**Kick-off memo: toy robot vacuum cleaner**

A retail chain wants a pretend-housework toy for its own label: a small robot vacuum that drives itself round a room, really picks up light litter, and has lights and tunes. Children from three up should see what it has caught and empty it themselves. It should look like the cyclone cleaner that parents own.

The plan is 100,000 a year. The chain reopens the price every year, so aim for US$6.20 ex works without cells, with room to come down.

What it must do:

- Run on hard floors and short carpet at about 0.2 m/s, and free itself from a wall or chair leg within 5 s.
- Take up 5 g of foam beads and paper bits, and hold at least 30 ml.
- Run for about a minute at each press of a start control.
- Work at 4.5 V from ordinary household cells, draw about 3.6 W, and run 1.5 hours on a fresh set.
- Stay within 260 mm in plan and 80 mm in height, so that it passes under a sofa, and weigh no more than 600 g with cells.
- Let a child take out the litter without tools, with a pull below 10 N.
- Survive a palm leaning on the start control with 100 N.
- Meet EN 71-1 and EN 62115. Fingers must not reach moving blades, even while it is being emptied, and the cells must be accessible only with a tool.

We have our own tool room, injection presses from 50 to 400 tonnes, pad printing, spraying, ultrasonic welding and assembly lines. Regular suppliers do turning, die casting, stamping, springs, cold heading, rubber, die cutting, sheet metal, circuit boards, small motors and packaging.

**Design reasoning**

**1. What the floor and the child ask**

At 490 g the toy weighs 4.8 N. I allow a tenth of that, 0.5 N, as drag on short carpet. The supply gives 3.6 W / 4.5 V = 0.8 A, so 1.5 hours takes 1.2 Ah. The hardest load is the palm: 100 N on the start button.

**2. One motor that drives and turns**

Two driven wheels with bumper switches would steer well. But a second drive motor adds 0.25 A, which makes 1.05 A and 4.7 W, and it adds switches and wiring. I choose a bump-and-go turret: one motor turns an upright shaft through the turret's centre, and the shaft drives the axle. While the wheels can roll, the toy travels. When they are blocked, the same torque walks the turret round to a free heading.

The turret sits 35 mm ahead of the drum's centre and two plain idlers 40 mm behind it, so the body trails straight. The dome travels last, away from the bumps.

**3. Keeping the turret straight until it hits something**

Only one wheel is pressed on the axle. The other is dragged round by a spring, compressed 3.1 mm, which presses with about 4.8 N: 4.8 N × 0.25 × 2.3 mm × two faces = 5.5 mN m. Up to a pull of about 0.7 N both tyres push and the heading holds; the carpet needs 0.5 N. Beyond that the free wheel slips and the turret swings. Half the toy's weight rests on the greased end of the gearbox sleeve, so the turret swivels freely.

**4. From 7,000 rpm to 0.2 m/s**

The train is 10:30, 10:30, 12:32 and 10:20, which is 48:1. At the 26 mm tyre, 7,000 / 48 = 146 rpm gives 0.2 m/s. The upright shaft is rated at 17 mN m. Doubled at the axle and divided by 13 mm, that is 2.6 N before the last mesh's losses, well over the 0.5 N needed. The last pair has module 0.6 instead of 0.5, because it carries the motor's stall. Every meshing pair is acetal on PA6. The shafts run in greased moulded holes, which serves the price.

**5. Litter that stays in the bin**

A tapered lip 2.5 mm above the floor gathers a path 124 mm wide to a slot of 35 × 7 mm. Air at about 1 litre a second passes it at 0.001 m³/s / 245 mm² = 4 m/s, which should lift beads and paper. It rises through a chimney and past a film flap into a clear polycarbonate bin. Below the chimney's top the bin holds 68 cm² × 6.2 mm less 5.5 ml for chimney, pegs, filter and bowl, about 37 ml.

The bin could slide out forwards, but then it needs a mouth of at least 98 mm and a latch against every tug. I let it lift out upright instead. The two navy blocks close the bay to about 93 mm, less than the bin's width, so it cannot leave forwards. Two rails guide it and two sprung arms hold it with about 7 N. The red dome and bowl form its lid, which turns 16° and lifts off.

**6. Suction outside the washable part**

A fan in the dome would give the shortest air path, but it puts contacts and a motor in a part that children wash. The fan stands beside the bay instead, with a duct to a foam filter at the bin's wall. Its 42 mm impeller at 11,000 rpm has a tip speed of 24 m/s. Four bars cross the duct's mouth with gaps under 5 mm, so fingers stay out while the bin is away. The exhaust leaves through four side slots 2.2 mm wide; a little goes to the dome's ports.

**7. Cells**

Three AAA cells hold about 1.2 Ah at best, and less at 0.8 A. Three C cells add about 130 g, which breaks the 600 g limit. Three AA cells fit. They lie on the left at x −62, and the fan on the right at x 63, which partly balances the toy. The door has two tabs and a captive M3 screw in a metal insert.

**8. A palm on the button**

The button works a soft switch that makes at 0.7 mm. After 1 mm its skirt lands on the gearbox lid and on two screw heads beside the switch, so the switch never takes the palm. The turret's share is 100 N × 58 / 75 = 77 N, or 39 N a tyre. At the axle's 2 mm end that is 39 N × 4.35 mm / 0.785 mm³ = 215 MPa, below the roughly 300 MPa yield of drawn low-carbon wire. With the palm at the button's edge nearest the turret and the toy's weight added, a tyre takes 49 N and the axle 270 MPa, too near a rough yield.

**9. Wiring and bought parts**

Both motors are the same 130-size can in two windings. The tact and slide switches, speaker, LEDs, fuses, connectors, pins and screws are standard. The slide switch cuts everything. The board's controller is to time the minute, and each motor has a resettable fuse. The board's supply wires and the drive wires lie in notches and forks; no wire crosses the turret, enters the bin or goes to the top shell, so the case opens freely.

**Making**

- Shell, blocks, button, dome, bowl, chassis, door, turret disc and fan housings: moulded ABS. Slides form the shell's vents and front.
- Bin: moulded clear PC, with slides for its outlet, beads and bayonet.
- Gearbox halves, crown gears and output gear: moulded PA6. Pinions, middle gear, turret cover and collar: moulded acetal.
- Wheels, idlers and impeller: moulded PP. Tyres: TPE.
- Axle and upright shaft: cold-headed wire, which at this volume avoids turning waste.
- Cell contacts: stamped, nickelled steel. Springs: coiled. Flap and filter: die cut. Main and lamp boards: FR4, from the circuit-board supplier.

**Assembly**

1. Put the upright shaft in the turret cover and both through the gearbox base; press on collar and output gear.
2. Build the axle, lay it in the turret and screw on the disc from below.
3. Load gears and motor, grease, and close the lid with its speaker.
4. Fit contacts, fuse, idlers, switch and lamp board to the chassis; then drive, fan and main board, and plug in.
5. Lay the shell on its crown, hook in the blocks, drop in the button, turn the chassis over onto it and drive six screws.
6. Fit cells and door, then the bin with its flap, filter and dome.

For service, six screws from below open the case; the filter pulls out by hand.

**Check against the brief**

- Size: met, 230 × 220 × 70 mm against 260 and 80 mm.
- Mass: to be weighed; 490 g is an estimate for toys of this size, not a sum of these parts.
- Speed: met by calculation on hard floors, 0.2 m/s at 7,000 rpm; short carpet to be tested, since the lip and skids clear the floor by only 2.5 mm; if they drag, they must rise.
- Power: not shown; estimates of 0.25 A for the drive, 0.45 A for the fan and about 0.1 A for lamps, sound and control make 0.8 A, or 3.6 W, with no margin. The motors' currents must be measured.
- Run time of 1.5 h: in doubt, since 1.2 Ah is about all that alkaline AA cells give at 0.8 A. To be tested with common cells; if it falls short, the fan must draw less.
- One-minute run: to be tested; the controller's program, which must time it and run the lights and tunes, is still to be written.
- Leaving a wall in 5 s: to be tested. If friction is well above my assumption, the turret may stay put at some headings; then the drag spring must press less.
- Litter: volume met, 37 ml against 30 ml; pick-up to be tested. 5 g in it means 0.14 g/ml, far denser than loose foam beads, so the mix has to be settled with the buyer.
- Emptying below 10 N: to be tested. I expect about 8 N, detents plus weight. Levered by one finger under its front, the bin cocks and binds; it must be pinched at the dome or flanks. A child won't know that, so a clear grip must be added there.
- 100 N palm: not shown; the axle needs a thicker end or wire of a higher, stated yield, and the mouldings are to be tested.
- EN 71-1: missed as drawn, because of the sharp corners named below. Its other points and EN 62115, with finger access to the blades and the battery door: to be tested.
- Price: not costed. The single drive motor, moulded bearings, shared motor pattern and headed shafts serve it.

Three points stay open. The two motors' plugs are alike; if they are swapped the fan may cut out, and the fan's fuse, which trips at 1 A, may not stop a stalled drive motor. One socket must get another number of ways. The dome's small bayonet needs a life test. Several mouldings have sharp corners and shut-offs to settle with the toolmaker. The sharp corners that a child can touch, also with the bin out and the dome off, are not yet rounded in the model, and must be before it is released for tooling. A radius has to be worked out for each. The bay's edge, the blocks and the dome's ports leave room for one. At the bin's rim and slots, the noses of the sprung arms and the bars in the duct, it must not weaken the bayonet, the 7 N hold or the finger guard.

design.py (build123d, millimetres) builds the pieces and their assembly, and ends with product, the parts list, where each made piece names the folder of its shop programs. Its other words: bodies: what moves as one, the first standing still; joins: how the copies of a body hold; joints: a tree, each at 0 in the pose drawn; flexible: thin and springy; stops: copies that meet at the end of a range; couples: gears, screws, belts and cables; followers: pushed along until they touch; rolls: how it runs on the floor; springs: their two ends; cables: drawn only; order: each copy with the way it comes from, and how far; show: about six seconds of the product at work; set: formed after fitting; along: threaded on before the wire is fixed; limbs: a latch, tab or flap that bends as part of its piece; yearly: how many are made in a year; spec: the ratings, loads, sizes and flows of such a product; turn: leaves its place by turning; drives: what moves each axis; tools: tool points with their payload. Part 1 of 3:

FILE: design.py
"""Toy bump-and-go drive, suction fan, lift-out bin with a foam filter under an imitation cyclone, lights and tunes."""

import functools
import math

from build123d import *


ADD, CUT, KEEP = Mode.ADD, Mode.SUBTRACT, Mode.INTERSECT
CENTRE = [(0, 0)]
UPWARD = (Align.CENTER, Align.CENTER, Align.MIN)

# Mouldings
WALL, THIN, RIB = 1.8, 1.6, 1.2
DRAFT, BORE_DRAFT = 1, 0.6  # upright walls lean so that they leave the mould
LEAD_IN = 0.3
BOSS_D, PILOT_D, CLEAR_D, HEAD_ROOM_D = 5.5, 2.15, 2.9, 5.6  # for 2.6 mm tapping screws
EAR_D, SPIGOT, SPIGOT_D = 8.4, 1, 5.8  # each boss enters a socket in the piece that it carries
PILOT_DEPTH = 8.5
SHAFT_D, PRESS_D, RUN_D, LOOSE_D = 2, 1.95, 2.1, 2.2  # steel shafts and their bores

# Top shell
DRUM_R, SKIRT_Z, SHOULDER_Z = 110, 6, 58
CROWN_R, CROWN_EDGE_Z, CROWN_Z = 105.5, 62, 70
STEP_Y, STEP_Z, STEP_RAMP = -66, 8.5, 2.5
FRONT_Y, FRONT_WALL = -80.5, 1.4
BAY_Y, BAY_R = -70, 49.7
CHANNEL_R, CHANNEL_Z, CHANNEL_FALL, CHANNEL_SLOPE = 18, 66.5, 4.2, 58
SOUND_SLOT_W, SOUND_SLOT_Y = 4.8, (36, 90)
VENT_ANGLES, VENT_W, VENT_H, VENT_Z = (66, 71, 76, 81), 2.2, 22, 31
BLIND_VENT = 0.7  # those on the left, beside the cells, are only this deep
BREATHER_W, BREATHER_Z = 18, (50.5, 53)  # a little filtered air passes from the shell into the dome
CASE_SCREWS = [(side * x, y) for x, y in ((72, -63), (96, 22), (40, 90)) for side in (-1, 1)]
CASE_JOINT_Z = 50

# Navy blocks. A facet stands upright to its knee, then arches back: knee z, and at two places x, y and the set-back at the top
BLOCK_TOP_Z = 66
INNER_FACET = (48, (44, -86.8, 8.4), (78, -101.8, 27.5))
BEVEL_FACET = (45, (43, -95.2, 11), (79, -87.5, 11))
CLAW_X, CLAW_Z = (57.5, 66.5), (8, 38)  # four claws hook up behind the shell's front, and the chassis closes under them
CLAW_T, CLAW_NECK, CLAW_NOSE, CLAW_REACH, CLAW_PLAY = 1.4, 6, 4, 5.5, 0.1
OVAL_X, OVAL_Z, OVAL_W, OVAL_H, OVAL_LINE, OVAL_DEPTH = 52.2, 38.5, 6.6, 17, 0.8, 0.55

# Start button
BUTTON_Y, BUTTON_D, BUTTON_TOP_Z, BUTTON_SEAT_Z, BUTTON_TRAVEL = 18, 26, 68.2, 62.5, 1
BUTTON_FLANGE_Z = BUTTON_SEAT_Z - 0.5 - RIB  # it floats 0.5 under its seat, so that it never holds the switch down

# Bin, bowl and dome cap
BIN_R, BIN_RIM_Z, FOOT_Y = 48.4, 44, 4  # a foot rim runs round its front, as far back as the chassis lets it
RAIL_X, RAIL_Y, RAIL_T, RAIL_PLAY, RAIL_FLARE = 52.4, -6, 2.2, 0.25, 8  # two upright rails guide the bin and clock it
BAND_R, BAND_TOP_Z, COLLAR_Y = 50, 57, -12
CONE_R, CONE_Z, CREST_R, CREST_Z = 26.5, 67, 23.5, 70
PORTS = 8
PORT_ROWS = [(27, 62, 4.2, 0.35), (50, 54, 6.8, 1.4)]  # radius, floor z, half width of the floor, slope of the sides
PORT_STEPS = [(32.8, 8.4, 62.6), (37, 10, 60)]  # radius, diameter and top z of the two steps in each port
BOWL_Z, BOWL_R, LOBE_Z, DRUM_STEP_R, PLUG_Z, PLUG_PLAY = 15, 23.5, 32, 41, 39, 0.3
DOME_SCREW_R, DOME_JOINT_Z = 14, 58
LUGS, LUG_R, LUG_Z, LUG_TURN = ((6, 9), (171, 6)), 48.45, (40.2, 41.6), 16  # bayonet: angle and width of its two unlike lugs
LUG_PLAY, STRAP_R, STRAP_LAP = 0.1, 50.1, 3.5  # the rim is closed over each lug, and a strap carries it past the entry
PIP, PIP_FLANK, FINGER_L, FINGER_H, SLIT = 0.7, 40, 12, 2.2, 1  # the click lets go at about 6 N on the rim
INTAKE_Y, INTAKE_W, INTAKE_L, CHIMNEY_Z = 32, 35, 7, 16
FLAP_T, FLAP_PEGS, PEG_D, FLAP_LIFT = 0.05, [(-24, 19), (24, 19)], 3, 38
SCREEN_SLOTS, SCREEN_W, SCREEN_PITCH, SCREEN_X, SCREEN_Z = 5, 3.2, 4.5, 26.8, (17, 31)  # the bin's outlet
FILTER_T, FILTER_ANGLE, FILTER_TOP_Z, FILTER_GRIP = 3, 42, 33, 2.1  # washable open foam, 60 pores an inch, covers it
DETENT_ANGLES, DETENT_W, DETENT_Z = (70, -70), 10, 30
BEAD_H, DETENT_BITE, DETENT_FLANK = 1.1, 0.9, 33  # the pair holds about 7 N; bin and dome weigh 1 N

# Chassis
FLOOR_Z, RIM_Z, LAP_GAP = 8, 12, 0.15
TONGUE = [(46, -60), (24, -95), (0, -105)]  # the bin stands on it: root, flank and tip
SCRAPER, LIP_Z, SCRAPER_RAMP = [(62, -12), (19.5, -42.2)], 2.5, 12  # it opens toward +y, the way the toy runs
TONGUE_PAD = 0.6  # its root is thicker underneath
TONGUE_RIBS = [(10, -100), (30, -82)]  # underneath, from the scraper out to these points
FLOOR_RIBS = (68, 90, 112)  # from the turret well
SKIDS, SKID_D = [(-60, 72), (60, 72)], 14
IDLERS, IDLER_D, IDLER_W, IDLER_PIN_L = [(-80, -40), (80, -40)], 20, 7, 16
KEEPER_X, KEEPER_D, KEEPER_Z = 10.4, 8, 8.95  # two washer-head screws keep each idler's pin in its slot

# Battery bay for three AA cells (IEC LR6, 14.5 x 50.5 at most)
CELLS_AT, CELL_D, CELL_L, CELL_PITCH, CELL_Z = (-62, 22), 14.3, 50.3, 15, 15.5
BAY_W, BAY_L, BAY_TOP_Z = 46, 57, 23.4
DOOR_W, DOOR_L, DOOR_SCREW, DOOR_TABS, DOOR_EAR_D, DOOR_EAR_Z = 49.4, 60.4, (31, -12), (-14, 14), 9.4, 10.2
BARRIER_Z, WIRE_NOTCHES = 31, [(14, 0), (0, -14)]  # ribs on the roof keep stray metal from bridging two contacts, and hold the wires
RETAINER_T = 0.5  # the door bears through it on the insert
CONTACT_T, CONTACT_W, CONTACT_Z, DIMPLE_D, DIMPLE_H, TAG_W, TAG_L = 0.5, 11, 10.5, 2.6, 0.8, 3, 6
FIX_X, FIX_W, FIX_L, FIX_R = {1: -3.7, 2: 0}, 2, 2.5, 0.5  # a contact for one or two cells is held by a tab, bent over the bay's roof
SPRING_D, SPRING_WIRE, SPRING_FREE = 5.4, 0.5, 8.5
SPRING_L = BAY_L - 2 * CONTACT_T - DIMPLE_H - CELL_L

# Bump-and-go turret
# The toy rests with 2.4 N on the greased end of the gearbox's sleeve, so the turret swivels freely. A spring drags the free wheel
# round with the axle: 4.8 N on two dry faces, 5.6 mN m. Up to a pull of 0.7 N both tyres push, the turret keeps its heading over the
# floor, and the body trails straight behind it on its idlers, dome last. Held up, the free wheel slips and the turret swings away.
TURRET_Y, TURRET_R, WELL_R, WELL_Z = 35, 25, 26, 28
WHEEL_D, WHEEL_W, RIM_D, TRACK = 26, 7, 21, 32
TURRET_FLOOR_Z, TUB_W, TUB_L, TUB_Z, HOOD_Z = 4, 23, 20, 5.2, 22.6
TURRET_SCREWS = [(0, -16), (0, 16)]
JOURNAL_D, COLLAR_SEAT_D, SLEEVE_Z, COLLAR_Z, JOURNAL_Z = 6, 5.2, (HOOD_Z, 30.2), 30.4, 33
AXLE_Z, AXLE_D, CROWN_SEAT_D, AXLE_HEAD_D, AXLE_HEAD_H = WHEEL_D / 2, 3.4, 2.8, 6, 1.2  # crown and drive wheel each stop on a shoulder
CROWN_FLOAT, WHEEL_FLOAT = 0.05, 0.15  # on the two sides of the tub's wall
SPACER_D, FREE_HUB_D, FREE_HUB_X = 5.6, 6.2, (12, 18)  # the crown's long hub is the free wheel's inner face
DRAG_D, DRAG_WIRE, DRAG_COILS, DRAG_L, DRAG_FREE = 5.2, 0.5, 4, 4.9, 8
WHEEL_SEAT_X, AXLE_X = -TUB_W / 2 - WHEEL_FLOAT, (-19.7, FREE_HUB_X[1] + DRAG_L)

# Gears, 48:1 from motor to axle; the last pair has larger teeth, which bear the motor's stall
MODULE, AXLE_MODULE, SHIFT, BACKLASH = 0.5, 0.6, 0.3, 0.1
PINION_N, CROWN_N, MIDDLE_N, MIDDLE_PINION_N, OUTPUT_N, AXLE_CROWN_N = 10, 30, 30, 12, 32, 20
PINION_L, FACE, CROWN_DISC, CROWN_TOOTH, AXLE_DISC, AXLE_TOOTH = 5, 3, 1.2, 1, 1.4, 1.3
CROWN_MOUNT, AXLE_MOUNT = 3.25, 4  # from a crown's disc to the axis of its pinion
CROWN_ENDS = ((7.3, 0.5, 0.23), (8.45, 0.8, 0.13))  # a face tooth's two ends: radius, half thickness at root and at tip
AXLE_CROWN_ENDS = ((5.8, 0.6, 0.26), (7.2, 1, 0.11))
MIDDLE_Y = MODULE * (OUTPUT_N + MIDDLE_PINION_N) / 2 - 0.05  # the tooth forces part this pair by their play
CROWN_Y = MIDDLE_Y + MODULE * (MIDDLE_N + PINION_N) / 2
OUTPUT_Z, OUTPUT_HUB, MIDDLE_Z, CROWN_GEAR_Z = 33.2, 6, 33, 36.3
MIDDLE_PINION_L, MIDDLE_FACE, CROWN_PINION_L = 3.8, 2.5, 3.5
UPRIGHT_D, UPRIGHT_Z, TURRET_PINION_L, UPRIGHT_L = 3, 16.6, 4.2, 30  # its ends are thinner, so that both gears stop on shoulders
GEAR_PIN_Z, GEAR_PIN_L = 29.2, 18
BORE_CAP = 0.8  # pinion and impeller have blind bores, and stop on the ends of the motors' shafts

# Can motor to the FA-130 pattern
MOTOR_D, MOTOR_FLATS, MOTOR_L, MOTOR_SHAFT_L, ROTOR_L = 20.1, 15.1, 25, 9.4, 38
MOTOR_NOSE_D, MOTOR_NOSE_L, MOTOR_TAIL_D, MOTOR_TAIL_L = 6.15, 1.7, 10, 2.3
MOTOR_TAG_X, MOTOR_TAG_Z, MOTOR_TAG_Y = 4, -23, 11.5

# Gearbox
MOTOR_Y = CROWN_Y + 15
SPLIT_Z = CROWN_GEAR_Z + CROWN_PINION_L + CROWN_DISC + CROWN_MOUNT
BOX_W, BOX_Y, LID_Z = 24, (-11.5, MOTOR_Y + MOTOR_L + 1.75), 49.2
BOX_EARS, LID_SCREWS = [(-24, 24), (24, 24), (0, -33.5)], [(-17, 32), (17, 32)]
WIRE_FORKS, FORK_Z = [(-20, 0), (20, 0)], 40

# Fan, in its own frame: the duct runs along -y to the bin, the outlet along +x to the vents
FAN_ANGLE, FAN_REACH = 35, 110
DUCT_W, DUCT_Z, EYE_D, SCROLL_Z, FAN_MOTOR_Z = 26, 23, 24, 24.2, 35.8
MOUTH_Z, MOUTH_L = SCREEN_Z[1] + 0.4, 10  # the duct's mouth rises over the bin's outlet
SCROLL_R, OUTLET_W = (22.5, 24, 26, 28, 30), 16
FLARE_X, OUTLET_X, OUTLET_Y, OUTLET_Z, RISE_L = 28, 70, (-36, 2), 44, 22  # it widens and rises to cover all four vents
BLEED_AT, BLEED_D = (22, -22), 5  # for the dome's ports
FAN_EARS, FIN_X = [(21, -35), (-33, 5), (15, 26.5)], 7.8
IMPELLER_D, BLADES, BLADE_H, GUARD_BARS = 42, 7, 6.4, 4  # about 1 litre a second, 4 m/s in the intake

# Boards, switch, lamps and speaker
BOARD_T, SCREW_HEAD_H = 1.6, 2.16
BOARD_W, BOARD_L, BOARD_Y = 54, 36, 4.5
BOARD_TOP_Z = LID_Z - SCREW_HEAD_H  # the button lands on the board's two screws and on the gearbox's lid at once
BOARD_SCREWS, BOARD_POSTS = [(side * 12.2, BUTTON_Y - BOARD_Y) for side in (-1, 1)], [(-22.5, -5.5), (22.5, -5.5)]
SOCKET_Y, SOCKET_PITCH, SOCKET_H, PLUG_H = -10.5, 2, 6, 8  # JST PH
# Place and ways of each socket; its outer two pins are used, so a plug with fewer ways closes no circuit in it.
# Only the two motors' sockets are alike: they have one pin-out, and each has a fuse.
SOCKETS = {"battery": (-20.5, 4), "speaker": (1.5, 2), "lamps": (-8.5, 5), "drive": (9.5, 3), "fan": (18.5, 3)}
TACT_H, TACT_TRAVEL, TACT_LEGS = 5, 1.3, [(x, y) for y in (2.25, -2.25) for x in (-3.25, 3.25)]
LAMP_BOARD_W, LAMP_BOARD_H, LAMP_BOARD_Y, LAMP_X, LAMP_Z = 30, 17, -9.5, (-8, 0, 8), 13.5
LAMP_PAD_X, LAMP_PAD_Z = (-10.5, -6.8), 22.5
HOOK_X, HOOK_W, HOOK_BITE = 4, 2.4, 0.8
LAMP_SLOT_W, LAMP_SLOT_Z = BOARD_T + 0.6, FLOOR_Z + 16  # tall slots keep the lamp board from leaning out from under its hook
SWITCH_AT, SWITCH_Z, SWITCH_HOLES, SWITCH_TRAVEL = (-38, 74), 12.5, 15, 3
SPEAKER_Y, SPEAKER_D, SPEAKER_Z, MAGNET_D, SPEAKER_H = 49, 28, 58, 15, 5
BAFFLE_Z = SPEAKER_Z + 0.3
WIRE_D = 1.2


def lean(height, draft=DRAFT):
    return abs(height) * math.tan(math.radians(draft))


def polar(r, angle):
    return r * math.cos(math.radians(angle)), r * math.sin(math.radians(angle))


def placed(frame, x, y, z=0):
    return tuple((frame * Pos(x, y, z)).position)


def plan(frame, points):
    return [placed(frame, x, y)[:2] for x, y in points]


BAY = Pos(0, BAY_Y)
TO_FAN = Rot(0, 0, -FAN_ANGLE)
FAN = BAY * TO_FAN * Pos(0, FAN_REACH)
TURRET = Pos(0, TURRET_Y)
CELLS = Pos(*CELLS_AT)
BOARD = Pos(0, BOARD_Y, BOARD_TOP_Z - BOARD_T)
DOME_SCREWS = [polar(DOME_SCREW_R, 90 + 120 * k) for k in range(3)]
KEEPERS = [(x + side * KEEPER_X, y) for x, y in IDLERS for side in (-1, 1)]
SWITCH_SCREWS = [(SWITCH_AT[0] + side * SWITCH_HOLES / 2, SWITCH_AT[1]) for side in (-1, 1)]


# ---------------------------------------------------------------- features that many mouldings share

def post(d, root, tip, places=CENTRE, draft=DRAFT, mode=ADD):
    """Round posts or bores, d across at the tip and wider toward the root."""
    radii = (d / 2 + lean(tip - root, draft), d / 2)
    with Locations(*[(x, y, min(root, tip)) for x, y in places]):
        if draft:
            Cone(*(radii if tip > root else radii[::-1]), abs(tip - root), align=UPWARD, mode=mode)
        else:
            Cylinder(d / 2, abs(tip - root), align=UPWARD, mode=mode)


def bore(d, mouth, end, places=CENTRE, chamfer=LEAD_IN, draft=0):
    """Cored holes, d across at the end, with a lead-in at the mouth."""
    post(d, mouth, end, places, draft, CUT)
    post(d + 2 * lean(abs(end - mouth) - chamfer, draft), mouth, mouth + math.copysign(chamfer, end - mouth), places, 45, CUT)


def prism(outline, root, tip, draft=DRAFT, mode=ADD):
    """An outline at the root, drawn to the tip and narrower there."""
    faces = [Pos(0, 0, root) * f for f in outline.faces()]
    extrude([f if (f.normal_at().Z > 0) == (tip > root) else -f for f in faces], abs(tip - root), taper=draft, mode=mode)


def oblong(w, l, at=(0, 0), r=0, frame=Pos()):
    with BuildSketch() as sketch:
        with Locations(frame * Pos(*at)):
            RectangleRounded(w, l, r) if r else Rectangle(w, l)
    return sketch.sketch


def outline(points, plane=Plane.XY):
    with BuildSketch(plane) as sketch:
        with BuildLine():
            Polyline(*points, close=True)
        make_face()
    return sketch.sketch


def turned(points, mode=ADD):
    """A profile of (r, z), revolved about z."""
    revolve(outline(points, Plane.XZ).faces(), Axis.Z, mode=mode)


def pilots(mouth, end, places=CENTRE):
    bore(PILOT_D - 2 * lean(end - mouth, BORE_DRAFT), mouth, end, places, draft=BORE_DRAFT)


def bosses(root, tip, places, depth=PILOT_DEPTH):
    post(BOSS_D, root, tip, places)
    pilots(tip, tip - math.copysign(depth, tip - root), places)


def raised_bosses(under, tip, places):
    """Bosses on pedestals that are cored from below."""
    step = tip - PILOT_DEPTH
    post(BOSS_D + 2, under + THIN, step, places)
    post(BOSS_D - 1, under, step - THIN, places, mode=CUT)
    bosses(step, tip, places)


def rib(a, b, root, tip, mode=ADD):
    run = Vector(b) - Vector(a)
    frame = Pos(*a) * Rot(0, 0, math.degrees(math.atan2(run.Y, run.X)))
    prism(oblong(run.length, RIB, (run.length / 2, 0), frame=frame), root, tip, mode=mode)


def outward(at, r):
    """The point at radius r on the line from the origin through `at`."""
    return tuple(Vector(at).normalized() * r)[:2]


def sockets(seat, way, places):
    """Where a boss that comes along way (1 up, -1 down) seats: its socket and the screw's hole."""
    post(SPIGOT_D, seat - way * SPIGOT, seat, places, 12, CUT)
    post(CLEAR_D, seat, seat + way * THIN, places, 0, CUT)


def pillars(root, seat, places):
    """Hollow pillars that a screw enters from below."""
    post(EAR_D + 0.4, root + WALL / 2, seat + SPIGOT, places)
    post(HEAD_ROOM_D, root, seat - THIN, places, mode=CUT)
    sockets(seat, -1, places)


def cross_hole(d, at, length, axis, mode=CUT):
    with Locations(at):
        Cylinder(d / 2, length, rotation=(0, 90, 0) if axis == "X" else (90, 0, 0), mode=mode)


# ---------------------------------------------------------------- top shell, blocks and button

@functools.cache
def drum(inset=0.0):
    """The outside of the body, or what lies inset below it."""
    foot = SKIRT_Z - inset
    edge, top = (CROWN_R - 0.45 * inset, CROWN_EDGE_Z - inset), CROWN_Z - inset
    rise = top - edge[1]
    with BuildPart() as part:
        with BuildSketch(Plane.XZ) as section:
            with BuildLine():
                Polyline((0, top), (0, foot), (DRUM_R - inset, foot),
                         (DRUM_R - inset - lean(SHOULDER_Z - foot), SHOULDER_Z - 0.4 * inset), edge)
                RadiusArc(edge, (0, top), -(edge[0] ** 2 + rise ** 2) / (2 * rise))
            make_face()
            fillet(section.vertices().filter_by(lambda v: v.X > CROWN_R / 2 and v.Y > SKIRT_Z), 3 - inset)
        revolve(axis=Axis.Z)
    return Rot(0, 0, -90) * part.part


@functools.cache
def channel(inset=0.0):
    """The recess that runs from the button out through the rear rim."""
    height, length = 8, DRUM_R
    floor = Pos(0, BUTTON_Y, CHANNEL_Z - inset) * Rot(-CHANNEL_FALL, 0, 0)
    with BuildPart() as part:
        with BuildSketch() as mouth:
            with Locations((0, length / 2)):
                SlotCenterToCenter(length, 2 * (CHANNEL_R + 0.3 * inset + lean(height, CHANNEL_SLOPE)), rotation=90)
        prism(mouth.sketch, height, 0, CHANNEL_SLOPE)
    return floor * part.part


def bay(inset=0.0):
    post(2 * (BAY_R + inset), CROWN_Z + 2, 0, [(0, BAY_Y)], mode=CUT)


def side_cut(points, mode=CUT):
    """A profile of (y, z), right across the body."""
    extrude(outline(points, Plane.YZ).faces(), 2 * DRUM_R, both=True, mode=mode)


def front_cut(y, draft=0):
    side_cut([(y, 0), (y + lean(80, draft), 80), (-2 * DRUM_R, 80), (-2 * DRUM_R, 0)])


SKIRT_STEP = [(STEP_Y - STEP_RAMP, SKIRT_Z), (STEP_Y, STEP_Z), (2 * DRUM_R, STEP_Z)]


def vents(side):
    with BuildSketch(Plane.YZ.offset(side * 0.85 * DRUM_R)) as slots:
        for angle in VENT_ANGLES:
            across, along = polar(DRUM_R, angle - 90)
            with Locations((along, VENT_Z)):
                SlotOverall(VENT_H, VENT_W * across / DRUM_R, rotation=90)
    return slots.sketch


def vent_cuts(side):
    with BuildPart() as cuts:
        extrude(vents(side).faces(), DRUM_R / 4, dir=(side, 0, 0))
        if side < 0:
            add(drum(BLIND_VENT), mode=CUT)
    return cuts.part


def guides():
    """Grooves for the bin's rails in both sides of the bay; they flare at the top."""
    at, flare_z = (0, BAY_Y + RAIL_Y), SHOULDER_Z + RAIL_FLARE
    for top, low, draft in ((CROWN_Z, 0, BORE_DRAFT), (flare_z, SHOULDER_Z, 12)):
        grow = RAIL_PLAY + lean(SHOULDER_Z - BIN_RIM_Z, BORE_DRAFT) + lean(top - SHOULDER_Z, draft)
        prism(oblong(2 * (RAIL_X + grow), RAIL_T + 2 * grow, at), top, low, draft, CUT)


def guide_walls(out=0.0):
    back = BAY_Y + RAIL_Y + RAIL_T / 2 + WALL + out
    return oblong(2 * (RAIL_X + WALL + out), 20, (0, back - 10))


def claw_slots(mode):
    """Each is long enough for a claw's nose to pass; the lower ones are open below."""
    with BuildSketch(Plane.XZ.offset(-FRONT_Y), mode=Mode.PRIVATE) as slots:
        for z in CLAW_Z:
            low, top = max(z - CLAW_NOSE - 0.5, SKIRT_Z), z + CLAW_NECK + CLAW_PLAY
            with Locations(*[(side * x, (low + top) / 2) for x in CLAW_X for side in (-1, 1)]):
                Rectangle(CLAW_T + 3 * CLAW_PLAY, top - low)
    extrude(slots.sketch.faces(), 3, both=True, mode=mode)


def shell_room():
    """What the core forms: the inside of the shell, less all that hangs from its roof."""
    with BuildPart() as room:
        add(drum(WALL))
        add(channel(WALL), mode=CUT)
        bay(WALL)
        front_cut(FRONT_Y + FRONT_WALL, DRAFT)
        prism(guide_walls(lean(CROWN_Z - SKIRT_Z)), CROWN_Z, 0, mode=CUT)
        post(BOSS_D, CROWN_Z, CASE_JOINT_Z, CASE_SCREWS, mode=CUT)
        for at in CASE_SCREWS:
            rib(at, outward(at, DRUM_R), CROWN_Z, CASE_JOINT_Z + 2, CUT)
        post(BUTTON_D + 3.4, CROWN_Z, BUTTON_SEAT_Z, [(0, BUTTON_Y)], mode=CUT)
        for side in (-1, 1):  # two fins keep the fan motor down, clear of its tail and shaft
            prism(oblong(1.4, 7, (side * FIN_X, 0), frame=FAN), CROWN_Z, FAN_MOTOR_Z + MOTOR_L + 0.3, mode=CUT)
        add(baffle(), mode=CUT)
    return room.part


def baffle():
    """A ring over the speaker, and a trough under the rest of the slot: nothing that is posted in gets further."""
    at, length = [(0, SPEAKER_Y)], SOUND_SLOT_Y[1] + THIN - SPEAKER_Y
    with BuildPart() as part:
        post(SPEAKER_D + 1.2, CROWN_Z, BAFFLE_Z, at)
        prism(oblong(SOUND_SLOT_W + 2 * THIN, length, (0, SPEAKER_Y + length / 2), 3), CROWN_Z, BAFFLE_Z)
        post(SPEAKER_D - 1.6, BAFFLE_Z, CROWN_Z, at, mode=CUT)
    return part.part


def sound_slot():
    with BuildSketch() as slot:
        with Locations((0, sum(SOUND_SLOT_Y) / 2)):
            SlotOverall(SOUND_SLOT_Y[1] - SOUND_SLOT_Y[0], SOUND_SLOT_W, rotation=90)
    prism(slot.sketch, CHANNEL_Z, BAFFLE_Z + 1.4, mode=CUT)


def make_top_shell():
    with BuildPart() as shell:
        add(drum())
        add(channel(), mode=CUT)
        bay()
        front_cut(FRONT_Y)
        add(shell_room(), mode=CUT)
        guides()
        side_cut([*SKIRT_STEP, (2 * DRUM_R, 0), (STEP_Y - STEP_RAMP, 0)])
        pilots(CASE_JOINT_Z, CASE_JOINT_Z + PILOT_DEPTH + 3, CASE_SCREWS)
        post(BUTTON_D + 0.5, CROWN_Z, BUTTON_SEAT_Z, [(0, BUTTON_Y)], mode=CUT)
        sound_slot()
        for side in (-1, 1):
            add(vent_cuts(side), mode=CUT)
        claw_slots(CUT)
        # Openings in the bay's wall for the duct, the lamps, the detents and the dome's air
        for angle, width, top in ((-FAN_ANGLE, DUCT_W + 5.4, MOUTH_Z + 2.4), (0, 25, LAMP_Z + 4),
                                  *[(angle, DETENT_W + 3, DETENT_Z + 5) for angle in DETENT_ANGLES]):
            prism(oblong(width, 12, (0, BAY_R), frame=BAY * Rot(0, 0, angle)), SKIRT_Z, top, mode=CUT)
        prism(oblong(BREATHER_W, 8, (0, BAY_Y + BAY_R)), *BREATHER_Z, 0, CUT)
    return shell.part


def facet(knee, *ends, inset):
    top, back = BLOCK_TOP_Z - inset, BAY_Y + 10
    with BuildPart() as behind:
        for x, y, setback in ends:
            y += inset
            with BuildSketch(Plane.YZ.offset(x)):
                with BuildLine():
                    Bezier((y, knee - inset), (y, (knee - inset + top) / 2), (y + setback, top))
                    Polyline((y + setback, top), (back, top), (back, 0), (y, 0), (y, knee - inset))
                make_face()
        loft(ruled=True)
    return behind.part


def block_form(inset=0.0):
    with BuildPart() as form:
        add(facet(*INNER_FACET, inset=inset))
        add(facet(*BEVEL_FACET, inset=inset), mode=KEEP)
        add(drum(inset), mode=KEEP)
    return form.part


def block_ribs(low, top, ahead, length, mode=ADD):
    """The block's two ribs, drawn backward from a plane that lies ahead of its back."""
    with BuildSketch(Plane((0, FRONT_Y - ahead, 0), x_dir=(1, 0, 0), z_dir=(0, 1, 0)), mode=Mode.PRIVATE) as sections:
        with Locations(*[(x, -(low + top) / 2) for x in CLAW_X]):
            Rectangle(CLAW_T + 2 * lean(ahead, BORE_DRAFT), top - low)
    extrude(sections.sketch.faces(), length, taper=BORE_DRAFT, mode=mode)


def block_room():
    left, low = BAY_R + 1.4, SKIRT_Z + THIN
    with BuildPart() as room:
        add(block_form(THIN))
        with BuildSketch(Plane.XZ.offset(-FRONT_Y)):
            with Locations((left, low)):
                Rectangle(DRUM_R, DRUM_R, align=(Align.MIN, Align.MIN))
        extrude(amount=15, taper=1, mode=KEEP)
        block_ribs(SKIRT_Z, CLAW_Z[1] + CLAW_NECK + CLAW_NOSE + 2, 15, 15, CUT)
    return room.part


def claw_gaps(mode):
    """Room for the shell's wall in front of each claw's nose, with a lead-in."""
    for z in CLAW_Z:
        low, top = z + CLAW_NECK, z + CLAW_NECK + CLAW_NOSE
        face = FRONT_Y + FRONT_WALL + lean(top) + CLAW_PLAY / 2
        gap = [(FRONT_Y, low), (face, low), (face, top - 1.2), (face + 0.7, top), (FRONT_Y, top)]
        extrude(outline(gap, Plane.YZ.offset(CLAW_X[0] - 2)).faces(), DRUM_R / 2, dir=(1, 0, 0), mode=mode)


def make_right_block():
    with BuildPart() as block:
        add(block_form())
        bay()
        side_cut([(FRONT_Y, 80), (FRONT_Y, SKIRT_Z), (FRONT_Y - 20, SKIRT_Z + lean(20)), (FRONT_Y - 20, 0), (0, 0), (0, 80)])
        add(block_room(), mode=CUT)
        for z in CLAW_Z:
            block_ribs(z, z + CLAW_NECK + CLAW_NOSE, 0, CLAW_REACH)
        claw_gaps(CUT)
    return block.part


def make_left_block():
    start, end = (Vector(x, y, OVAL_Z) for x, y, _ in INNER_FACET[1:])
    along = (end - start).normalized()
    centre = start + along * ((OVAL_X - start.X) / along.X)
    with BuildPart() as block:
        add(make_right_block())
        with BuildSketch(Plane(centre + Vector(0, OVAL_DEPTH, 0), x_dir=along, z_dir=(along.Y, -along.X, 0))):
            SlotOverall(OVAL_H, OVAL_W, rotation=90)
            SlotOverall(OVAL_H - 2 * OVAL_LINE, OVAL_W - 2 * OVAL_LINE, rotation=90, mode=CUT)
        extrude(amount=2, dir=(0, -1, 0), mode=CUT)
        mirror(about=Plane.YZ, mode=Mode.REPLACE)
    return block.part


def make_button():
    """Its skirt is the stop that takes a heel or a knee off the switch."""
    flange_z, foot = BUTTON_FLANGE_Z, LID_Z + BUTTON_TRAVEL
    with BuildPart() as button:
        post(BUTTON_D + 3.4, flange_z, flange_z + RIB, draft=0)
        post(BUTTON_D - 0.1, flange_z + RIB, BUTTON_TOP_Z)
        fillet(button.edges().sort_by(Axis.Z)[-1], 1)
        post(BUTTON_D, flange_z, foot, draft=BORE_DRAFT)
        post(BUTTON_D - 2 * THIN, foot, BUTTON_TOP_Z - THIN, draft=BORE_DRAFT, mode=CUT)
        for size in ((1.4, 5), (5, 1.4)):  # cross-shaped stem
            prism(oblong(*size), BUTTON_TOP_Z - THIN, BOARD_TOP_Z + TACT_H, BORE_DRAFT)
    return button.part


# ---------------------------------------------------------------- dome, bowl and bin

def around_ports(turn=0.5):
    return [Rot(0, 0, (k + turn) * 360 / PORTS) for k in range(PORTS)]


def port(inset=0.0):
    """One stepped trough in the dome's cone, along +x."""
    with BuildPart() as trough:
        sections = []
        for r, floor, half, slope in PORT_ROWS:
            low, rise = floor - inset, 9
            foot, top = half + 0.6 * inset, half + 0.6 * inset + slope * rise
            x, back = r - inset * (r < BAND_R), lean(rise, 3)
            sections.append(Face(Wire.make_polygon([(x, -foot, low), (x, foot, low), (x - back, top, low + rise), (x - back, -top, low + rise)])))
        loft(sections, ruled=True)
        for r, d, top in PORT_STEPS:
            post(d - 1.8 * inset, BIN_RIM_Z, top - inset, [(r, 0)], 2, CUT)
    return trough.part


def cone_form(inset=0.0):
    """The dome's cone with its ports, or the room under it."""
    r, low = BAND_R - max(inset, WALL / 2), BIN_RIM_Z - 1 if inset else BAND_TOP_Z - 6
    gutter = BAND_TOP_Z - 0.4 - inset
    trough = port(inset)
    with BuildPart() as form:
        turned([(0, low), (r, low), (r - lean(gutter - low), gutter), (BAND_R - 3 - 0.4 * inset, gutter),
                (CONE_R - 0.6 * inset, CONE_Z - 0.85 * inset), (CREST_R - 0.4 * inset, CREST_Z - inset),
                (CREST_R - 2, CREST_Z - inset), (CREST_R - 5, CREST_Z - 0.8 - inset), (0, CREST_Z - 0.8 - inset)])
        add([place * trough for place in around_ports()], mode=CUT)
    return form.part


def breather_notch(mode):
    prism(oblong(BREATHER_W, 5, (0, BAND_R - 0.5)), BIN_RIM_Z, BREATHER_Z[1], mode=mode)


def crown_space():
    """What lies above the shell's crown, over the rear of the bay."""
    with BuildPart() as space:
        prism(oblong(2.1 * BAND_R, BAND_R - COLLAR_Y, (0, (BAND_R + COLLAR_Y) / 2 + 2)), BAND_TOP_Z + 1, CROWN_Z + 1, 0)
        add(BAY.inverse() * drum(), mode=CUT)
    return space.part


def make_dome_cap():
    band_d = 2 * (BAND_R - lean(CROWN_Z - BIN_RIM_Z))
    with BuildPart() as cap:
        # Band, which rises behind into a collar flush with the shell's crown
        post(band_d, BIN_RIM_Z, CROWN_Z)
        side_cut([(-2 * BAND_R, BAND_TOP_Z), (COLLAR_Y, BAND_TOP_Z), (COLLAR_Y + 6, BAND_TOP_Z + 6.5), (COLLAR_Y + 16, CROWN_Z),
                  (COLLAR_Y + 16, 80), (-2 * BAND_R, 80)])
        add(crown_space(), mode=CUT)
        post(2 * (BAND_R - WALL - 0.2), CROWN_Z + 1, BAND_TOP_Z - 5, mode=CUT)
        add(cone_form())
        add(cone_form(WALL), mode=CUT)
        for place in around_ports():
            prism(oblong(1.5, 6.5, (PORT_ROWS[0][0] + 0.9, 0), frame=place), CONE_Z, BAND_TOP_Z, 0, CUT)
            post(2.6, CONE_Z, BAND_TOP_Z, plan(place, [(PORT_STEPS[0][0], 0)]), 0, CUT)
        bosses(CREST_Z - 2, DOME_JOINT_Z, DOME_SCREWS, PILOT_DEPTH + 0.8)
        post(2 * (BAND_R - RIB - 0.1), BIN_RIM_Z, BIN_RIM_Z + 2.5, mode=CUT)  # room for the bowl's flange
        breather_notch(CUT)
    return cap.part


def bin_radius(z, inset=0.0):
    return BIN_R + lean(z - FLOOR_Z) - inset


def bowl_form(inset=0.0):
    plug, top = bin_radius(BIN_RIM_Z, WALL) - PLUG_PLAY - inset, BIN_RIM_Z + (3 if inset else 0.5)
    drum_r, low = DRUM_STEP_R - inset, LOBE_Z + inset
    with BuildPart(mode=Mode.PRIVATE) as lobe:
        turned([(0, 22 + 1.2 * inset), (3, 22 + 1.2 * inset), (10.5 - 0.7 * inset, 26.5 + 0.7 * inset), (13.5 - inset, LOBE_Z + 0.3 * inset),
                (13.4 - inset, low + 1), (0, low + 1)])
    with BuildPart() as form:
        turned([(0, BOWL_Z + inset), (BOWL_R - 1.5 - 0.3 * inset, BOWL_Z + inset), (BOWL_R + 0.5 - 0.6 * inset, BOWL_Z + 1 + 0.8 * inset),
                (36 - 0.8 * inset, 27.5 + 0.6 * inset), (38 - inset, low), (drum_r - 0.15, low), (drum_r, PLUG_Z + inset),
                (plug - 0.8, PLUG_Z + inset), (plug - lean(top - PLUG_Z - 1 - inset), PLUG_Z + 1 + inset), (plug, top), (0, top)])
        add([place * Pos(27, 0) * lobe.part for place in around_ports(0)])
        if not inset:
            with BuildSketch() as panels:
                Circle(DRUM_STEP_R + 1.5)
                Circle(DRUM_STEP_R - 1, mode=CUT)
                with Locations(*around_ports()):
                    Rectangle(BAND_R, 14, align=(Align.MIN, Align.CENTER), mode=CUT)
            prism(panels.sketch, PLUG_Z, LOBE_Z, 1)
    return form.part


def lugs(low, high, inner, outer, draft=0, wider=0.0, turn=0):
    with BuildSketch() as strips:
        for angle, w in LUGS:
            add(oblong(16, w + wider, (BIN_R - 4, 0), frame=Rot(0, 0, angle + turn)))
    with BuildPart() as part:
        post(2 * outer, high, low)
        post(2 * inner, low, high, mode=CUT)
        prism(strips.sketch, high, low, draft, KEEP)
    return part.part


def lug_notches(floor=LUG_Z[1]):
    """The mould reaches through the flange onto each lug, and shuts off on sloping faces."""
    return lugs(floor, BIN_RIM_Z + THIN, bin_radius(LUG_Z[1], WALL + PLUG_PLAY + 0.1), BAND_R + 10, 3, 1)


def make_bowl():
    with BuildPart() as bowl:
        add(bowl_form())
        post(2 * (BAND_R - WALL - 0.1), BIN_RIM_Z + THIN, BIN_RIM_Z, draft=3)
        prism(oblong(BREATHER_W - 0.6, 3, (0, BAND_R - 2.5)), BIN_RIM_Z, BIN_RIM_Z + THIN, 0)  # clocks the cap
        add(lugs(*LUG_Z, BIN_R - WALL, LUG_R))
        add(lug_notches(), mode=CUT)
        add(bowl_form(THIN), mode=CUT)
        pillars(BOWL_Z, DOME_JOINT_Z, DOME_SCREWS)
    return bowl.part


CHIMNEY = (INTAKE_W + 1, INTAKE_L + 1)
SLOT_Z = (LUG_Z[0] - 0.2, LUG_Z[1] + LUG_PLAY)
BEAD_Y, BEAD_W = polar(BIN_R + BEAD_H, DETENT_ANGLES[0])[0], DETENT_W - 2


def lug_edge(lug, side, turn=0):
    """The y of a lug's leading (-1) or trailing (1) edge, at its tip."""
    angle, w = lug
    return placed(Rot(0, 0, angle + turn), LUG_R, side * w / 2)[1]


FINGER_Y, FINGER_Z = lug_edge(LUGS[0], -1) - 0.3, SLOT_Z[0] - FINGER_H


def bayonet_slots(mode):
    """Windows for the bowl's lugs. A finger lies flush in the wall under the wide one, and its pip clicks behind the lug."""
    (low, high), (wide, narrow) = SLOT_Z, LUGS
    root, tip, foot = FINGER_Y, FINGER_Y + FINGER_L, lug_edge(wide, 1) - 0.2
    near, far = (lug_edge(wide, edge, LUG_TURN) for edge in (-1, 1))
    crest = foot + PIP / math.tan(math.radians(PIP_FLANK))
    entry, end = lug_edge(narrow, -1, LUG_TURN), lug_edge(narrow, -1) + 0.2
    right = [(root, high), (root, low + 0.3), (root + 0.3, low), (foot, low), (crest, low + PIP), (tip, low), (tip, FINGER_Z),
             (root + 0.4, FINGER_Z), (root, FINGER_Z - SLIT / 2), (root + 0.4, FINGER_Z - SLIT), (tip + SLIT, FINGER_Z - SLIT),
             (tip + SLIT, low), (far + 0.8, low), (far + 0.8, high + 0.3), (near - 0.8, high + 0.3), (near - 2.4, high)]
    left = [(entry - 0.8, low), (end, low), (end, high), (entry + 1.6, high), (entry - 0.8, high + 0.4)]
    for side, slot in ((1, right), (-1, left)):
        extrude(outline(slot, Plane.YZ.offset(side * (BIN_R - 12))).faces(), 20, dir=(side, 0, 0), mode=mode)


def entries():
    """Where the lugs go down, inside the straps."""
    return lugs(SLOT_Z[0], BIN_RIM_Z, BIN_R - 3, LUG_R + 0.2, 3, 1.2, LUG_TURN)


def straps():
    with BuildPart() as part:
        for lug, side, low in zip(LUGS, (1, -1), (SLOT_Z[1], SLOT_Z[0] - 1.4)):
            a, b = (lug_edge(lug, edge, LUG_TURN) for edge in (-1, 1))
            prism(oblong(BIN_R, abs(b - a) + 2 * STRAP_LAP, (side * BIN_R, (a + b) / 2)), BIN_RIM_Z, low)
        post(2 * (STRAP_R - lean(BIN_RIM_Z - FLOOR_Z)), BIN_RIM_Z, FLOOR_Z, mode=KEEP)
    return part.part


def screen_slots(mode):
    with BuildSketch() as slots:
        with Locations((SCREEN_X, BIN_R - 6)), GridLocations(SCREEN_PITCH, 1, SCREEN_SLOTS, 1):
            Rectangle(SCREEN_W, 30)
    prism(slots.sketch, *SCREEN_Z, 0, mode)


def make_bin():
    floor = FLOOR_Z + WALL
    inner, wall = bin_radius(floor, WALL), bin_radius(DETENT_Z)
    with BuildPart(mode=Mode.PRIVATE) as rails:
        prism(oblong(2 * RAIL_X, RAIL_T, (0, RAIL_Y)), BIN_RIM_Z, SKIRT_Z, BORE_DRAFT)
        post(2 * (BIN_R - 1), BIN_RIM_Z, SKIRT_Z, draft=45, mode=KEEP)
    with BuildPart(mode=Mode.PRIVATE) as beads:
        crest, fall = DETENT_Z - 1.2, (BEAD_H + 0.5) / math.tan(math.radians(DETENT_FLANK))
        turned([(wall - 0.5, crest - 3.4), (wall + BEAD_H, crest - 0.6), (wall + BEAD_H, crest), (wall - 0.5, crest + fall)])
        prism(oblong(3 * BIN_R, BEAD_W, (0, BEAD_Y)), FLOOR_Z, BIN_RIM_Z, 0, KEEP)
    with BuildPart() as cup:
        post(2 * (BIN_R - lean(FLOOR_Z - SKIRT_Z)), BIN_RIM_Z, SKIRT_Z)
        fillet(cup.edges().sort_by(Axis.Z)[0], 0.8)
        add([rails.part, beads.part, straps()])
        post(2 * inner, BIN_RIM_Z, floor, mode=CUT)
        post(2 * (BIN_R - WALL), SKIRT_Z, FLOOR_Z, draft=3, mode=CUT)
        side_cut([(FOOT_Y - 2, SKIRT_Z), (FOOT_Y, FLOOR_Z), (BAY_R, FLOOR_Z), (BAY_R, SKIRT_Z)])
        prism(oblong(CHIMNEY[0] + 2.8, CHIMNEY[1] + 2.8, (0, INTAKE_Y), 3), floor, CHIMNEY_Z)
        prism(oblong(*CHIMNEY, (0, INTAKE_Y), 1.6), FLOOR_Z, CHIMNEY_Z, mode=CUT)
        post(8, floor, CHIMNEY_Z, FLAP_PEGS)  # the flap is stuck onto these, located by their pegs
        post(5, FLOOR_Z, CHIMNEY_Z - THIN, FLAP_PEGS, mode=CUT)
        post(PEG_D - 0.5, CHIMNEY_Z, CHIMNEY_Z + 1, FLAP_PEGS, 8)
        # Two angles pinch the filter's edges against the wall
        lip = inner - FILTER_GRIP
        angle = [(0.1, inner + 1), (0.1, lip), (-2.5, lip), (-2.5, lip - 1.5), (THIN, lip - 1.5), (THIN, inner + 1)]
        for side in (-1, 1):
            prism(TO_FAN * Rot(0, 0, -side * FILTER_ANGLE / 2) * outline([(side * x, y) for x, y in angle[::side]]), floor, MOUTH_Z, BORE_DRAFT)
        screen_slots(CUT)
        add(entries(), mode=CUT)
        bayonet_slots(CUT)
    return cup.part


FILTER_H = FILTER_TOP_Z - FLOOR_Z - WALL
FILTER_R = bin_radius(FILTER_TOP_Z - FILTER_H / 2, WALL)


def make_filter():
    """A flat pad, drawn as it lies against the bin's wall, from +x round."""
    with BuildPart() as pad:
        revolve(outline([(FILTER_R - FILTER_T, 0), (FILTER_R, 0), (FILTER_R, FILTER_H), (FILTER_R - FILTER_T, FILTER_H)], Plane.XZ).faces(),
                Axis.Z, FILTER_ANGLE)
    return pad.part


FLAP_HINGE_Y = FLAP_PEGS[0][1] + 6


def flap_outline():
    """Corners (x, y, radius) of the flap, its two straps and their lugs."""
    (x, y), w, l = FLAP_PEGS[1], CHIMNEY[0] / 2 + 1.4, CHIMNEY[1] / 2 + 1.2
    lug, strap, edge = 4.6, 1.75, INTAKE_Y - l
    half = [(x - strap, edge, 0.5), (x - strap, y + lug, 0.5), (x - lug, y + lug, 2), (x - lug, y - lug, 3), (x + lug, y - lug, 3),
            (x + lug, y + lug, 2), (x + strap, y + lug, 0.5), (x + strap, edge + 3, 3), (w, INTAKE_Y + l, 2.5)]
    return half + [(-x, y, r) for x, y, r in half[::-1]]


def blank(corners, holes, hole_d):
    with BuildSketch() as sketch:
        with BuildLine():
            FilletPolyline(*[c[:2] for c in corners], radius=[c[2] for c in corners], close=True)
        make_face()
        for at in holes:
            with Locations(at):
                Circle(hole_d / 2, mode=CUT)
    return sketch.sketch


def make_flap():
    """Film on two narrow straps: suction lifts it, and it falls back to keep the dirt in."""
    with BuildPart() as flap:
        prism(blank(flap_outline(), FLAP_PEGS, PEG_D), 0, FLAP_T, 0)
    return flap.part


# ---------------------------------------------------------------- chassis and battery bay

CHASSIS_R = DRUM_R - WALL - LAP_GAP - lean(RIM_Z - SKIRT_Z)
CONTACT_SLOTS = [(end, end * x, w) for end in (-1, 1) for x, w in ((CELL_PITCH, CONTACT_W), (-CELL_PITCH / 2, CONTACT_W + CELL_PITCH))]


def door_outline(play=0.0):
    with BuildSketch() as sketch:
        RectangleRounded(DOOR_W + 2 * play, DOOR_L + 2 * play, 2 + play)
        with Locations((DOOR_SCREW[0] - 5, DOOR_SCREW[1])):
            SlotCenterToCenter(10, DOOR_EAR_D + 2 * play)
    return sketch.sketch


def battery_room():
    """All that the lower half of the mould forms in the battery bay."""
    wide = 2 * lean(BAY_TOP_Z - SKIRT_Z)
    with BuildPart(mode=Mode.PRIVATE) as cradles:
        for y in DOOR_TABS:
            prism(oblong(BAY_W + 2, RIB, (0, y / 2)), BAY_TOP_Z, CELL_Z + 2.5)
        for k in (-1, 0, 1):
            cross_hole(CELL_D + 0.4, (k * CELL_PITCH, 0, CELL_Z), BAY_L, "Y")
    with BuildPart() as room:
        prism(oblong(BAY_W + wide, BAY_L + wide, r=0.8), SKIRT_Z, BAY_TOP_Z)
        add(cradles.part, mode=CUT)
        for end in (-1, 1):  # rails for the contacts
            for x, w in ((-BAY_W / 2, 7), (CELL_PITCH / 2, 6.2), (BAY_W / 2, 7)):
                prism(oblong(w + 1, 3.4, (end * x, end * BAY_L / 2)), BAY_TOP_Z, CONTACT_Z, mode=CUT)
        for end, x, w in CONTACT_SLOTS:
            prism(oblong(w + 0.6, CONTACT_T + 0.5, (x, end * (BAY_L - CONTACT_T - 0.2) / 2)), CONTACT_Z - 1, BAY_TOP_Z, BORE_DRAFT)
        prism(door_outline(0.2), SKIRT_Z, SKIRT_Z + THIN, 0)
        for y in DOOR_TABS:
            prism(oblong(4, 7, (1.8 - DOOR_W / 2, y)), SKIRT_Z + THIN, FLOOR_Z + 2, 0)
        post(DOOR_EAR_D + 0.4, SKIRT_Z, DOOR_EAR_Z, [DOOR_SCREW])
        post(7, DOOR_EAR_Z, DOOR_EAR_Z + RETAINER_T, [DOOR_SCREW], 0)
        post(4, DOOR_EAR_Z, DOOR_EAR_Z + 5.5, [DOOR_SCREW], 0)  # for an M3 heat-set insert
        post(3.3, DOOR_EAR_Z, DOOR_EAR_Z + 7.8, [DOOR_SCREW])
    return CELLS * room.part

def chassis_floor():
    (root_x, root_y), (flank_x, flank_y), tip = TONGUE
    with BuildPart(mode=Mode.PRIVATE) as notch:
        post(2 * (BAY_R + WALL + 0.4), 0, RIM_Z, [(0, BAY_Y)], 0)
        prism(oblong(4 * BAY_R, 2 * BAY_R, (0, root_y - BAY_R)), 0, RIM_Z, 0, KEEP)
        prism(guide_walls(0.4), 0, RIM_Z, 0)
    with BuildPart() as floor:
        turned([(0, SKIRT_Z), (CHASSIS_R - 1.5, SKIRT_Z), (CHASSIS_R, SKIRT_Z + 1.5), (CHASSIS_R, FLOOR_Z),
                (CHASSIS_R - lean(RIM_Z - FLOOR_Z), RIM_Z - 0.5), (CHASSIS_R - 0.5, RIM_Z), (CHASSIS_R - 1.4, RIM_Z),
                (CHASSIS_R - THIN, FLOOR_Z), (0, FLOOR_Z)])
        front_cut(FRONT_Y + FRONT_WALL + LAP_GAP, DRAFT)
        add(notch.part, mode=CUT)
        with BuildSketch(Plane.XY.offset(SKIRT_Z)):
            with BuildLine():
                Polyline((-flank_x, flank_y), (-root_x, root_y), (root_x, root_y), (flank_x, flank_y))
                ThreePointArc((flank_x, flank_y), tip, (-flank_x, flank_y))
            make_face()
        extrude(amount=FLOOR_Z - SKIRT_Z)
    return floor.part


DETENTS = [BAY * Rot(0, 0, angle) for angle in DETENT_ANGLES]
DETENT_R = BAY_R + 0.5


def scraper():
    """A tapered lip that gathers the dirt to the intake, with ramped tips, and the ribs that run from it under the tongue."""
    (tip_x, tip_y), (corner_x, corner_y) = SCRAPER
    edge = [(-x, y) for x, y in SCRAPER] + SCRAPER[::-1]
    back = [(tip_x + 1.1, tip_y - 1.55), (corner_x + 0.6, corner_y - 1.9)]
    with BuildPart() as part:
        prism(outline(edge + back + [(-x, y) for x, y in back[::-1]]), SKIRT_Z, LIP_Z, 7)
        for x, y in TONGUE_RIBS:
            start = corner_y - 1 + max(x - corner_x, 0) * (tip_y - corner_y) / (tip_x - corner_x)
            for side in (-1, 1):
                rib((side * x, start), (side * x, y), SKIRT_Z, LIP_Z + 0.4)
        side_cut([(tip_y, SKIRT_Z), (tip_y, SKIRT_Z - 0.5), (tip_y - SCRAPER_RAMP, LIP_Z), (TONGUE[0][1], LIP_Z),
                  (TONGUE[2][1], SKIRT_Z - 0.5), (TONGUE[2][1], SKIRT_Z)], KEEP)
    return part.part


def make_chassis():
    intake, well = (0, BAY_Y + INTAKE_Y), [(0, TURRET_Y)]
    with BuildPart() as chassis:
        add(chassis_floor())
        # Intake: the bin's flat floor closes on it
        add(scraper())
        pad = [TONGUE[1], TONGUE[0], (SCRAPER[1][0], SCRAPER[1][1] - 1)]
        prism(outline(pad + [(-x, y) for x, y in pad[::-1]]), SKIRT_Z, SKIRT_Z - TONGUE_PAD, 0)
        prism(oblong(INTAKE_W, INTAKE_L, intake, 1), SKIRT_Z, FLOOR_Z, mode=CUT)
        # Turret well and seats of the two drives
        post(2 * (WELL_R + THIN), FLOOR_Z, WELL_Z, well)
        post(2 * WELL_R, SKIRT_Z, WELL_Z, well, mode=CUT)
        raised_bosses(SKIRT_Z, WELL_Z, plan(TURRET, BOX_EARS))
        raised_bosses(SKIRT_Z, DUCT_Z, plan(FAN, FAN_EARS))
        post(2.6, FLOOR_Z, BOARD_TOP_Z - BOARD_T, plan(BOARD, BOARD_POSTS), BORE_DRAFT)  # under the board's sockets
        # Pillars for the case screws, and ribs that tie them and the well to the rim
        for at in CASE_SCREWS:
            rib(at, outward(at, CHASSIS_R - 1), FLOOR_Z, RIM_Z - 0.6)
        for angle in FLOOR_RIBS:
            start, end = plan(TURRET, [polar(WELL_R + 1, angle), polar(DRUM_R - TURRET_Y, angle)])
            rib(start, outward(end, CHASSIS_R - 1), FLOOR_Z, RIM_Z - 0.6)
        pillars(SKIRT_Z, CASE_JOINT_Z, CASE_SCREWS)
        # Battery bay
        prism(oblong(DOOR_W + 3.6, DOOR_L + 3.6, r=3, frame=CELLS), FLOOR_Z, FLOOR_Z + 1.4)
        prism(oblong(BAY_W + 3.5, BAY_L + 3.5, r=2, frame=CELLS), FLOOR_Z, BAY_TOP_Z + THIN)
        post(DOOR_EAR_D + 3.6, FLOOR_Z, DOOR_EAR_Z + 2.2, plan(CELLS, [DOOR_SCREW]))
        post(8, FLOOR_Z, DOOR_EAR_Z + 7.8, plan(CELLS, [DOOR_SCREW]))
        for size in ((BAY_W + 2, RIB), (RIB, BAY_L + 2)):
            prism(oblong(*size, frame=CELLS), BAY_TOP_Z + THIN, BARRIER_Z)
        for at in WIRE_NOTCHES:
            prism(oblong(WIRE_D + 0.2, WIRE_D + 0.2, at, frame=CELLS), BARRIER_Z, BARRIER_Z - 3.5, 2, CUT)
        add(battery_room(), mode=CUT)
        for end in (-1, 1):  # ways through the roof for the contacts' tags and tabs
            for x, w in ((CELL_PITCH - 1.6, TAG_W + FIX_W + 1.8), (-CELL_PITCH / 2, FIX_W + 0.6)):
                prism(oblong(w, 1.2, (end * x, end * (BAY_L / 2 - 0.6)), frame=CELLS), BAY_TOP_Z, BAY_TOP_Z + THIN, 0, CUT)
        for y in DOOR_TABS:
            prism(oblong(3, 7, (-1.7 - DOOR_W / 2, y), frame=CELLS), FLOOR_Z + 2, FLOOR_Z, 0, CUT)
        # Idler pockets, with open slots for their pins and a screw at each end
        post(KEEPER_D + 3.6, FLOOR_Z, KEEPER_Z + THIN, KEEPERS)
        post(BOSS_D, KEEPER_Z + THIN, KEEPER_Z + PILOT_DEPTH + THIN, KEEPERS)
        for at in IDLERS:
            prism(oblong(IDLER_W + 5.4, IDLER_D + 6, at, 2), FLOOR_Z, IDLER_D + 2.5)
            prism(oblong(IDLER_PIN_L + 3.6, 5, at, 1), FLOOR_Z, IDLER_D / 2 + 2.6)
            prism(oblong(IDLER_W + 2.2, IDLER_D + 2.8, at, 1), SKIRT_Z, IDLER_D + 1, mode=CUT)
            prism(oblong(IDLER_PIN_L + 0.5, RUN_D + 2 * lean(IDLER_D / 2 - SKIRT_Z, 2), at), SKIRT_Z, IDLER_D / 2, 2, CUT)
            cross_hole(RUN_D, (*at, IDLER_D / 2), IDLER_PIN_L + 0.2, "X")
        post(KEEPER_D + 0.4, SKIRT_Z, KEEPER_Z, KEEPERS, mode=CUT)
        pilots(KEEPER_Z, KEEPER_Z + PILOT_DEPTH, KEEPERS)
        # Skids
        post(SKID_D / 2, SKIRT_Z, LIP_Z, SKIDS, 45)
        post(SKID_D / 2 - 1.4, FLOOR_Z, LIP_Z + WALL, SKIDS, 45, CUT)
        # Main switch
        post(4.6, FLOOR_Z, SWITCH_Z, SWITCH_SCREWS)
        bore(1.7, SWITCH_Z, SKIRT_Z + 1, SWITCH_SCREWS)
        prism(oblong(SWITCH_TRAVEL + 4, 4, SWITCH_AT, 0.5), SKIRT_Z, FLOOR_Z, 0, CUT)
        # Slotted posts for the lamp board, and a hook that snaps over its upper edge
        for side in (-1, 1):
            prism(oblong(3.6, BOARD_T + 3.2, (side * LAMP_BOARD_W / 2, LAMP_BOARD_Y + BOARD_T / 2)), FLOOR_Z, LAMP_SLOT_Z + LEAD_IN)
        for flare, low, draft in ((0, FLOOR_Z, BORE_DRAFT), (LEAD_IN, LAMP_SLOT_Z, 45)):
            slot = oblong(LAMP_BOARD_W + 0.7 + 2 * flare, LAMP_SLOT_W + 2 * flare, (0, LAMP_BOARD_Y + BOARD_T / 2))
            prism(slot, LAMP_SLOT_Z + flare, low, draft, CUT)
        back, top = LAMP_BOARD_Y + BOARD_T, FLOOR_Z + LAMP_BOARD_H + 0.3
        prism(oblong(HOOK_W + 2, 2.6, (HOOK_X, back + 1.7)), FLOOR_Z, top + 2.4, BORE_DRAFT)
        prism(oblong(HOOK_W, 3, (HOOK_X, back - 1.3)), SKIRT_Z, FLOOR_Z, 0, CUT)
        hook = [(back + 0.8, FLOOR_Z), (back + 0.2, FLOOR_Z), (back + 0.2, top), (back - HOOK_BITE, top),
                (back - HOOK_BITE, top + 0.5), (back + 0.8, top + 2.4)]
        extrude(outline(hook, Plane.YZ.offset(HOOK_X)).faces(), HOOK_W / 2, both=True)
        # Detents: two springy arms that face each other, each with its nose over a bead of the bin
        nose = bin_radius(DETENT_Z) + BEAD_H - DETENT_BITE
        nose_z, rise = DETENT_Z + 0.25, (DETENT_R - 0.1 - nose) / math.tan(math.radians(DETENT_FLANK))
        barb = [(DETENT_R + 0.9, FLOOR_Z), (DETENT_R + 0.15, FLOOR_Z), (DETENT_R - 0.1, nose_z - rise), (nose, nose_z),
                (nose, nose_z + 0.5), (DETENT_R + 0.9, DETENT_Z + 3.9)]
        for frame in DETENTS:
            prism(oblong(DETENT_W, 2.1, (0, DETENT_R + 1.2), frame=frame), FLOOR_Z, DETENT_Z + 4)
            prism(oblong(DETENT_W - 2, 4, (0, DETENT_R - 1.85), frame=frame), SKIRT_Z, FLOOR_Z, 0, CUT)
            extrude((frame * outline(barb, Plane.YZ)).faces(), DETENT_W / 2 - 1.5, both=True)
    return chassis.part


def make_battery_door():
    with BuildPart() as door:
        prism(door_outline(), SKIRT_Z + THIN, SKIRT_Z, 2)
        post(DOOR_EAR_D - 0.1, SKIRT_Z + THIN, DOOR_EAR_Z, [DOOR_SCREW])
        post(6.2, SKIRT_Z, DOOR_EAR_Z - THIN, [DOOR_SCREW], mode=CUT)
        post(3.3, DOOR_EAR_Z - THIN, DOOR_EAR_Z, [DOOR_SCREW], 0, CUT)
        for y in DOOR_TABS:
            prism(oblong(BAY_W - 8, RIB, (0, y / 2)), SKIRT_Z + THIN, CELL_Z - CELL_D / 2 - 0.2)
            tab = [(0, SKIRT_Z + THIN), (2.4, SKIRT_Z + THIN), (2.4, FLOOR_Z + 1.4), (-1.4, FLOOR_Z + 1.4), (-2, FLOOR_Z + 1.1),
                   (-2, FLOOR_Z + 0.15), (0, FLOOR_Z + 0.15)]
            extrude(outline(tab, Plane((-DOOR_W / 2, y, 0), x_dir=(1, 0, 0), z_dir=(0, -1, 0))).faces(), 3, both=True)
    return door.part


FIX_FLAT = THIN - FIX_R + math.pi / 2 * (FIX_R + CONTACT_T / 2) + FIX_L


def contact_outline(cells, fix=FIX_FLAT):
    """Corners (x, y, radius) of a flat contact plate about the axis of its cells; one for a single cell has a solder tag."""
    half, low, top = (CONTACT_W + (cells - 1) * CELL_PITCH) / 2, CONTACT_Z - CELL_Z, BAY_TOP_Z - CELL_Z
    finger = lambda x, w, l, r: [(x + w / 2, top, 0.3), (x + w / 2, top + l, r), (x - w / 2, top + l, r), (x - w / 2, top, 0.3)]
    tag = finger(0, TAG_W, TAG_L, 1) if cells == 1 else []
    return [(-half, low, 0.5), (half, low, 0.5), (half, top, 0.4), *tag, *finger(FIX_X[cells], FIX_W, fix, 0.3), (-half, top, 0.4)]


def dimples(cells):
    return [((k - (cells - 1) / 2) * CELL_PITCH, 0) for k in range(cells)]


TAG_HOLE_D, TAG_HOLE_Y = 1.2, BAY_TOP_Z - CELL_Z + TAG_L - 1.6


def contact(cells, bent=True):
    bend_y, bend_z = BAY_TOP_Z + THIN - CELL_Z - FIX_R, CONTACT_T + FIX_R
    with BuildPart() as plate:
        prism(blank(contact_outline(cells, THIN - FIX_R if bent else FIX_FLAT), [(0, TAG_HOLE_Y)] * (cells == 1), TAG_HOLE_D), 0, CONTACT_T, 0)
        if bent:
            with BuildSketch(Plane.YZ.offset(FIX_X[cells])):
                with Locations((bend_y, bend_z)):
                    Circle(FIX_R + CONTACT_T)
                    Circle(FIX_R, mode=CUT)
                    Rectangle(2, 2, align=(Align.MIN, Align.MAX), mode=KEEP)
                with Locations((bend_y + FIX_R, bend_z)):
                    Rectangle(CONTACT_T, FIX_L, align=(Align.MIN, Align.MIN))
                with Locations((bend_y, 0)):
                    Rectangle(0.4, CONTACT_T, align=(Align.MAX, Align.MIN))
            extrude(amount=FIX_W / 2, both=True)
        post(DIMPLE_D, CONTACT_T, CONTACT_T + DIMPLE_H, dimples(cells), 45)
        post(DIMPLE_D, 0, DIMPLE_H, dimples(cells), 45, CUT)
    return plate.part


def make_terminal():
    return contact(1)


def make_bridge():
    return contact(2)
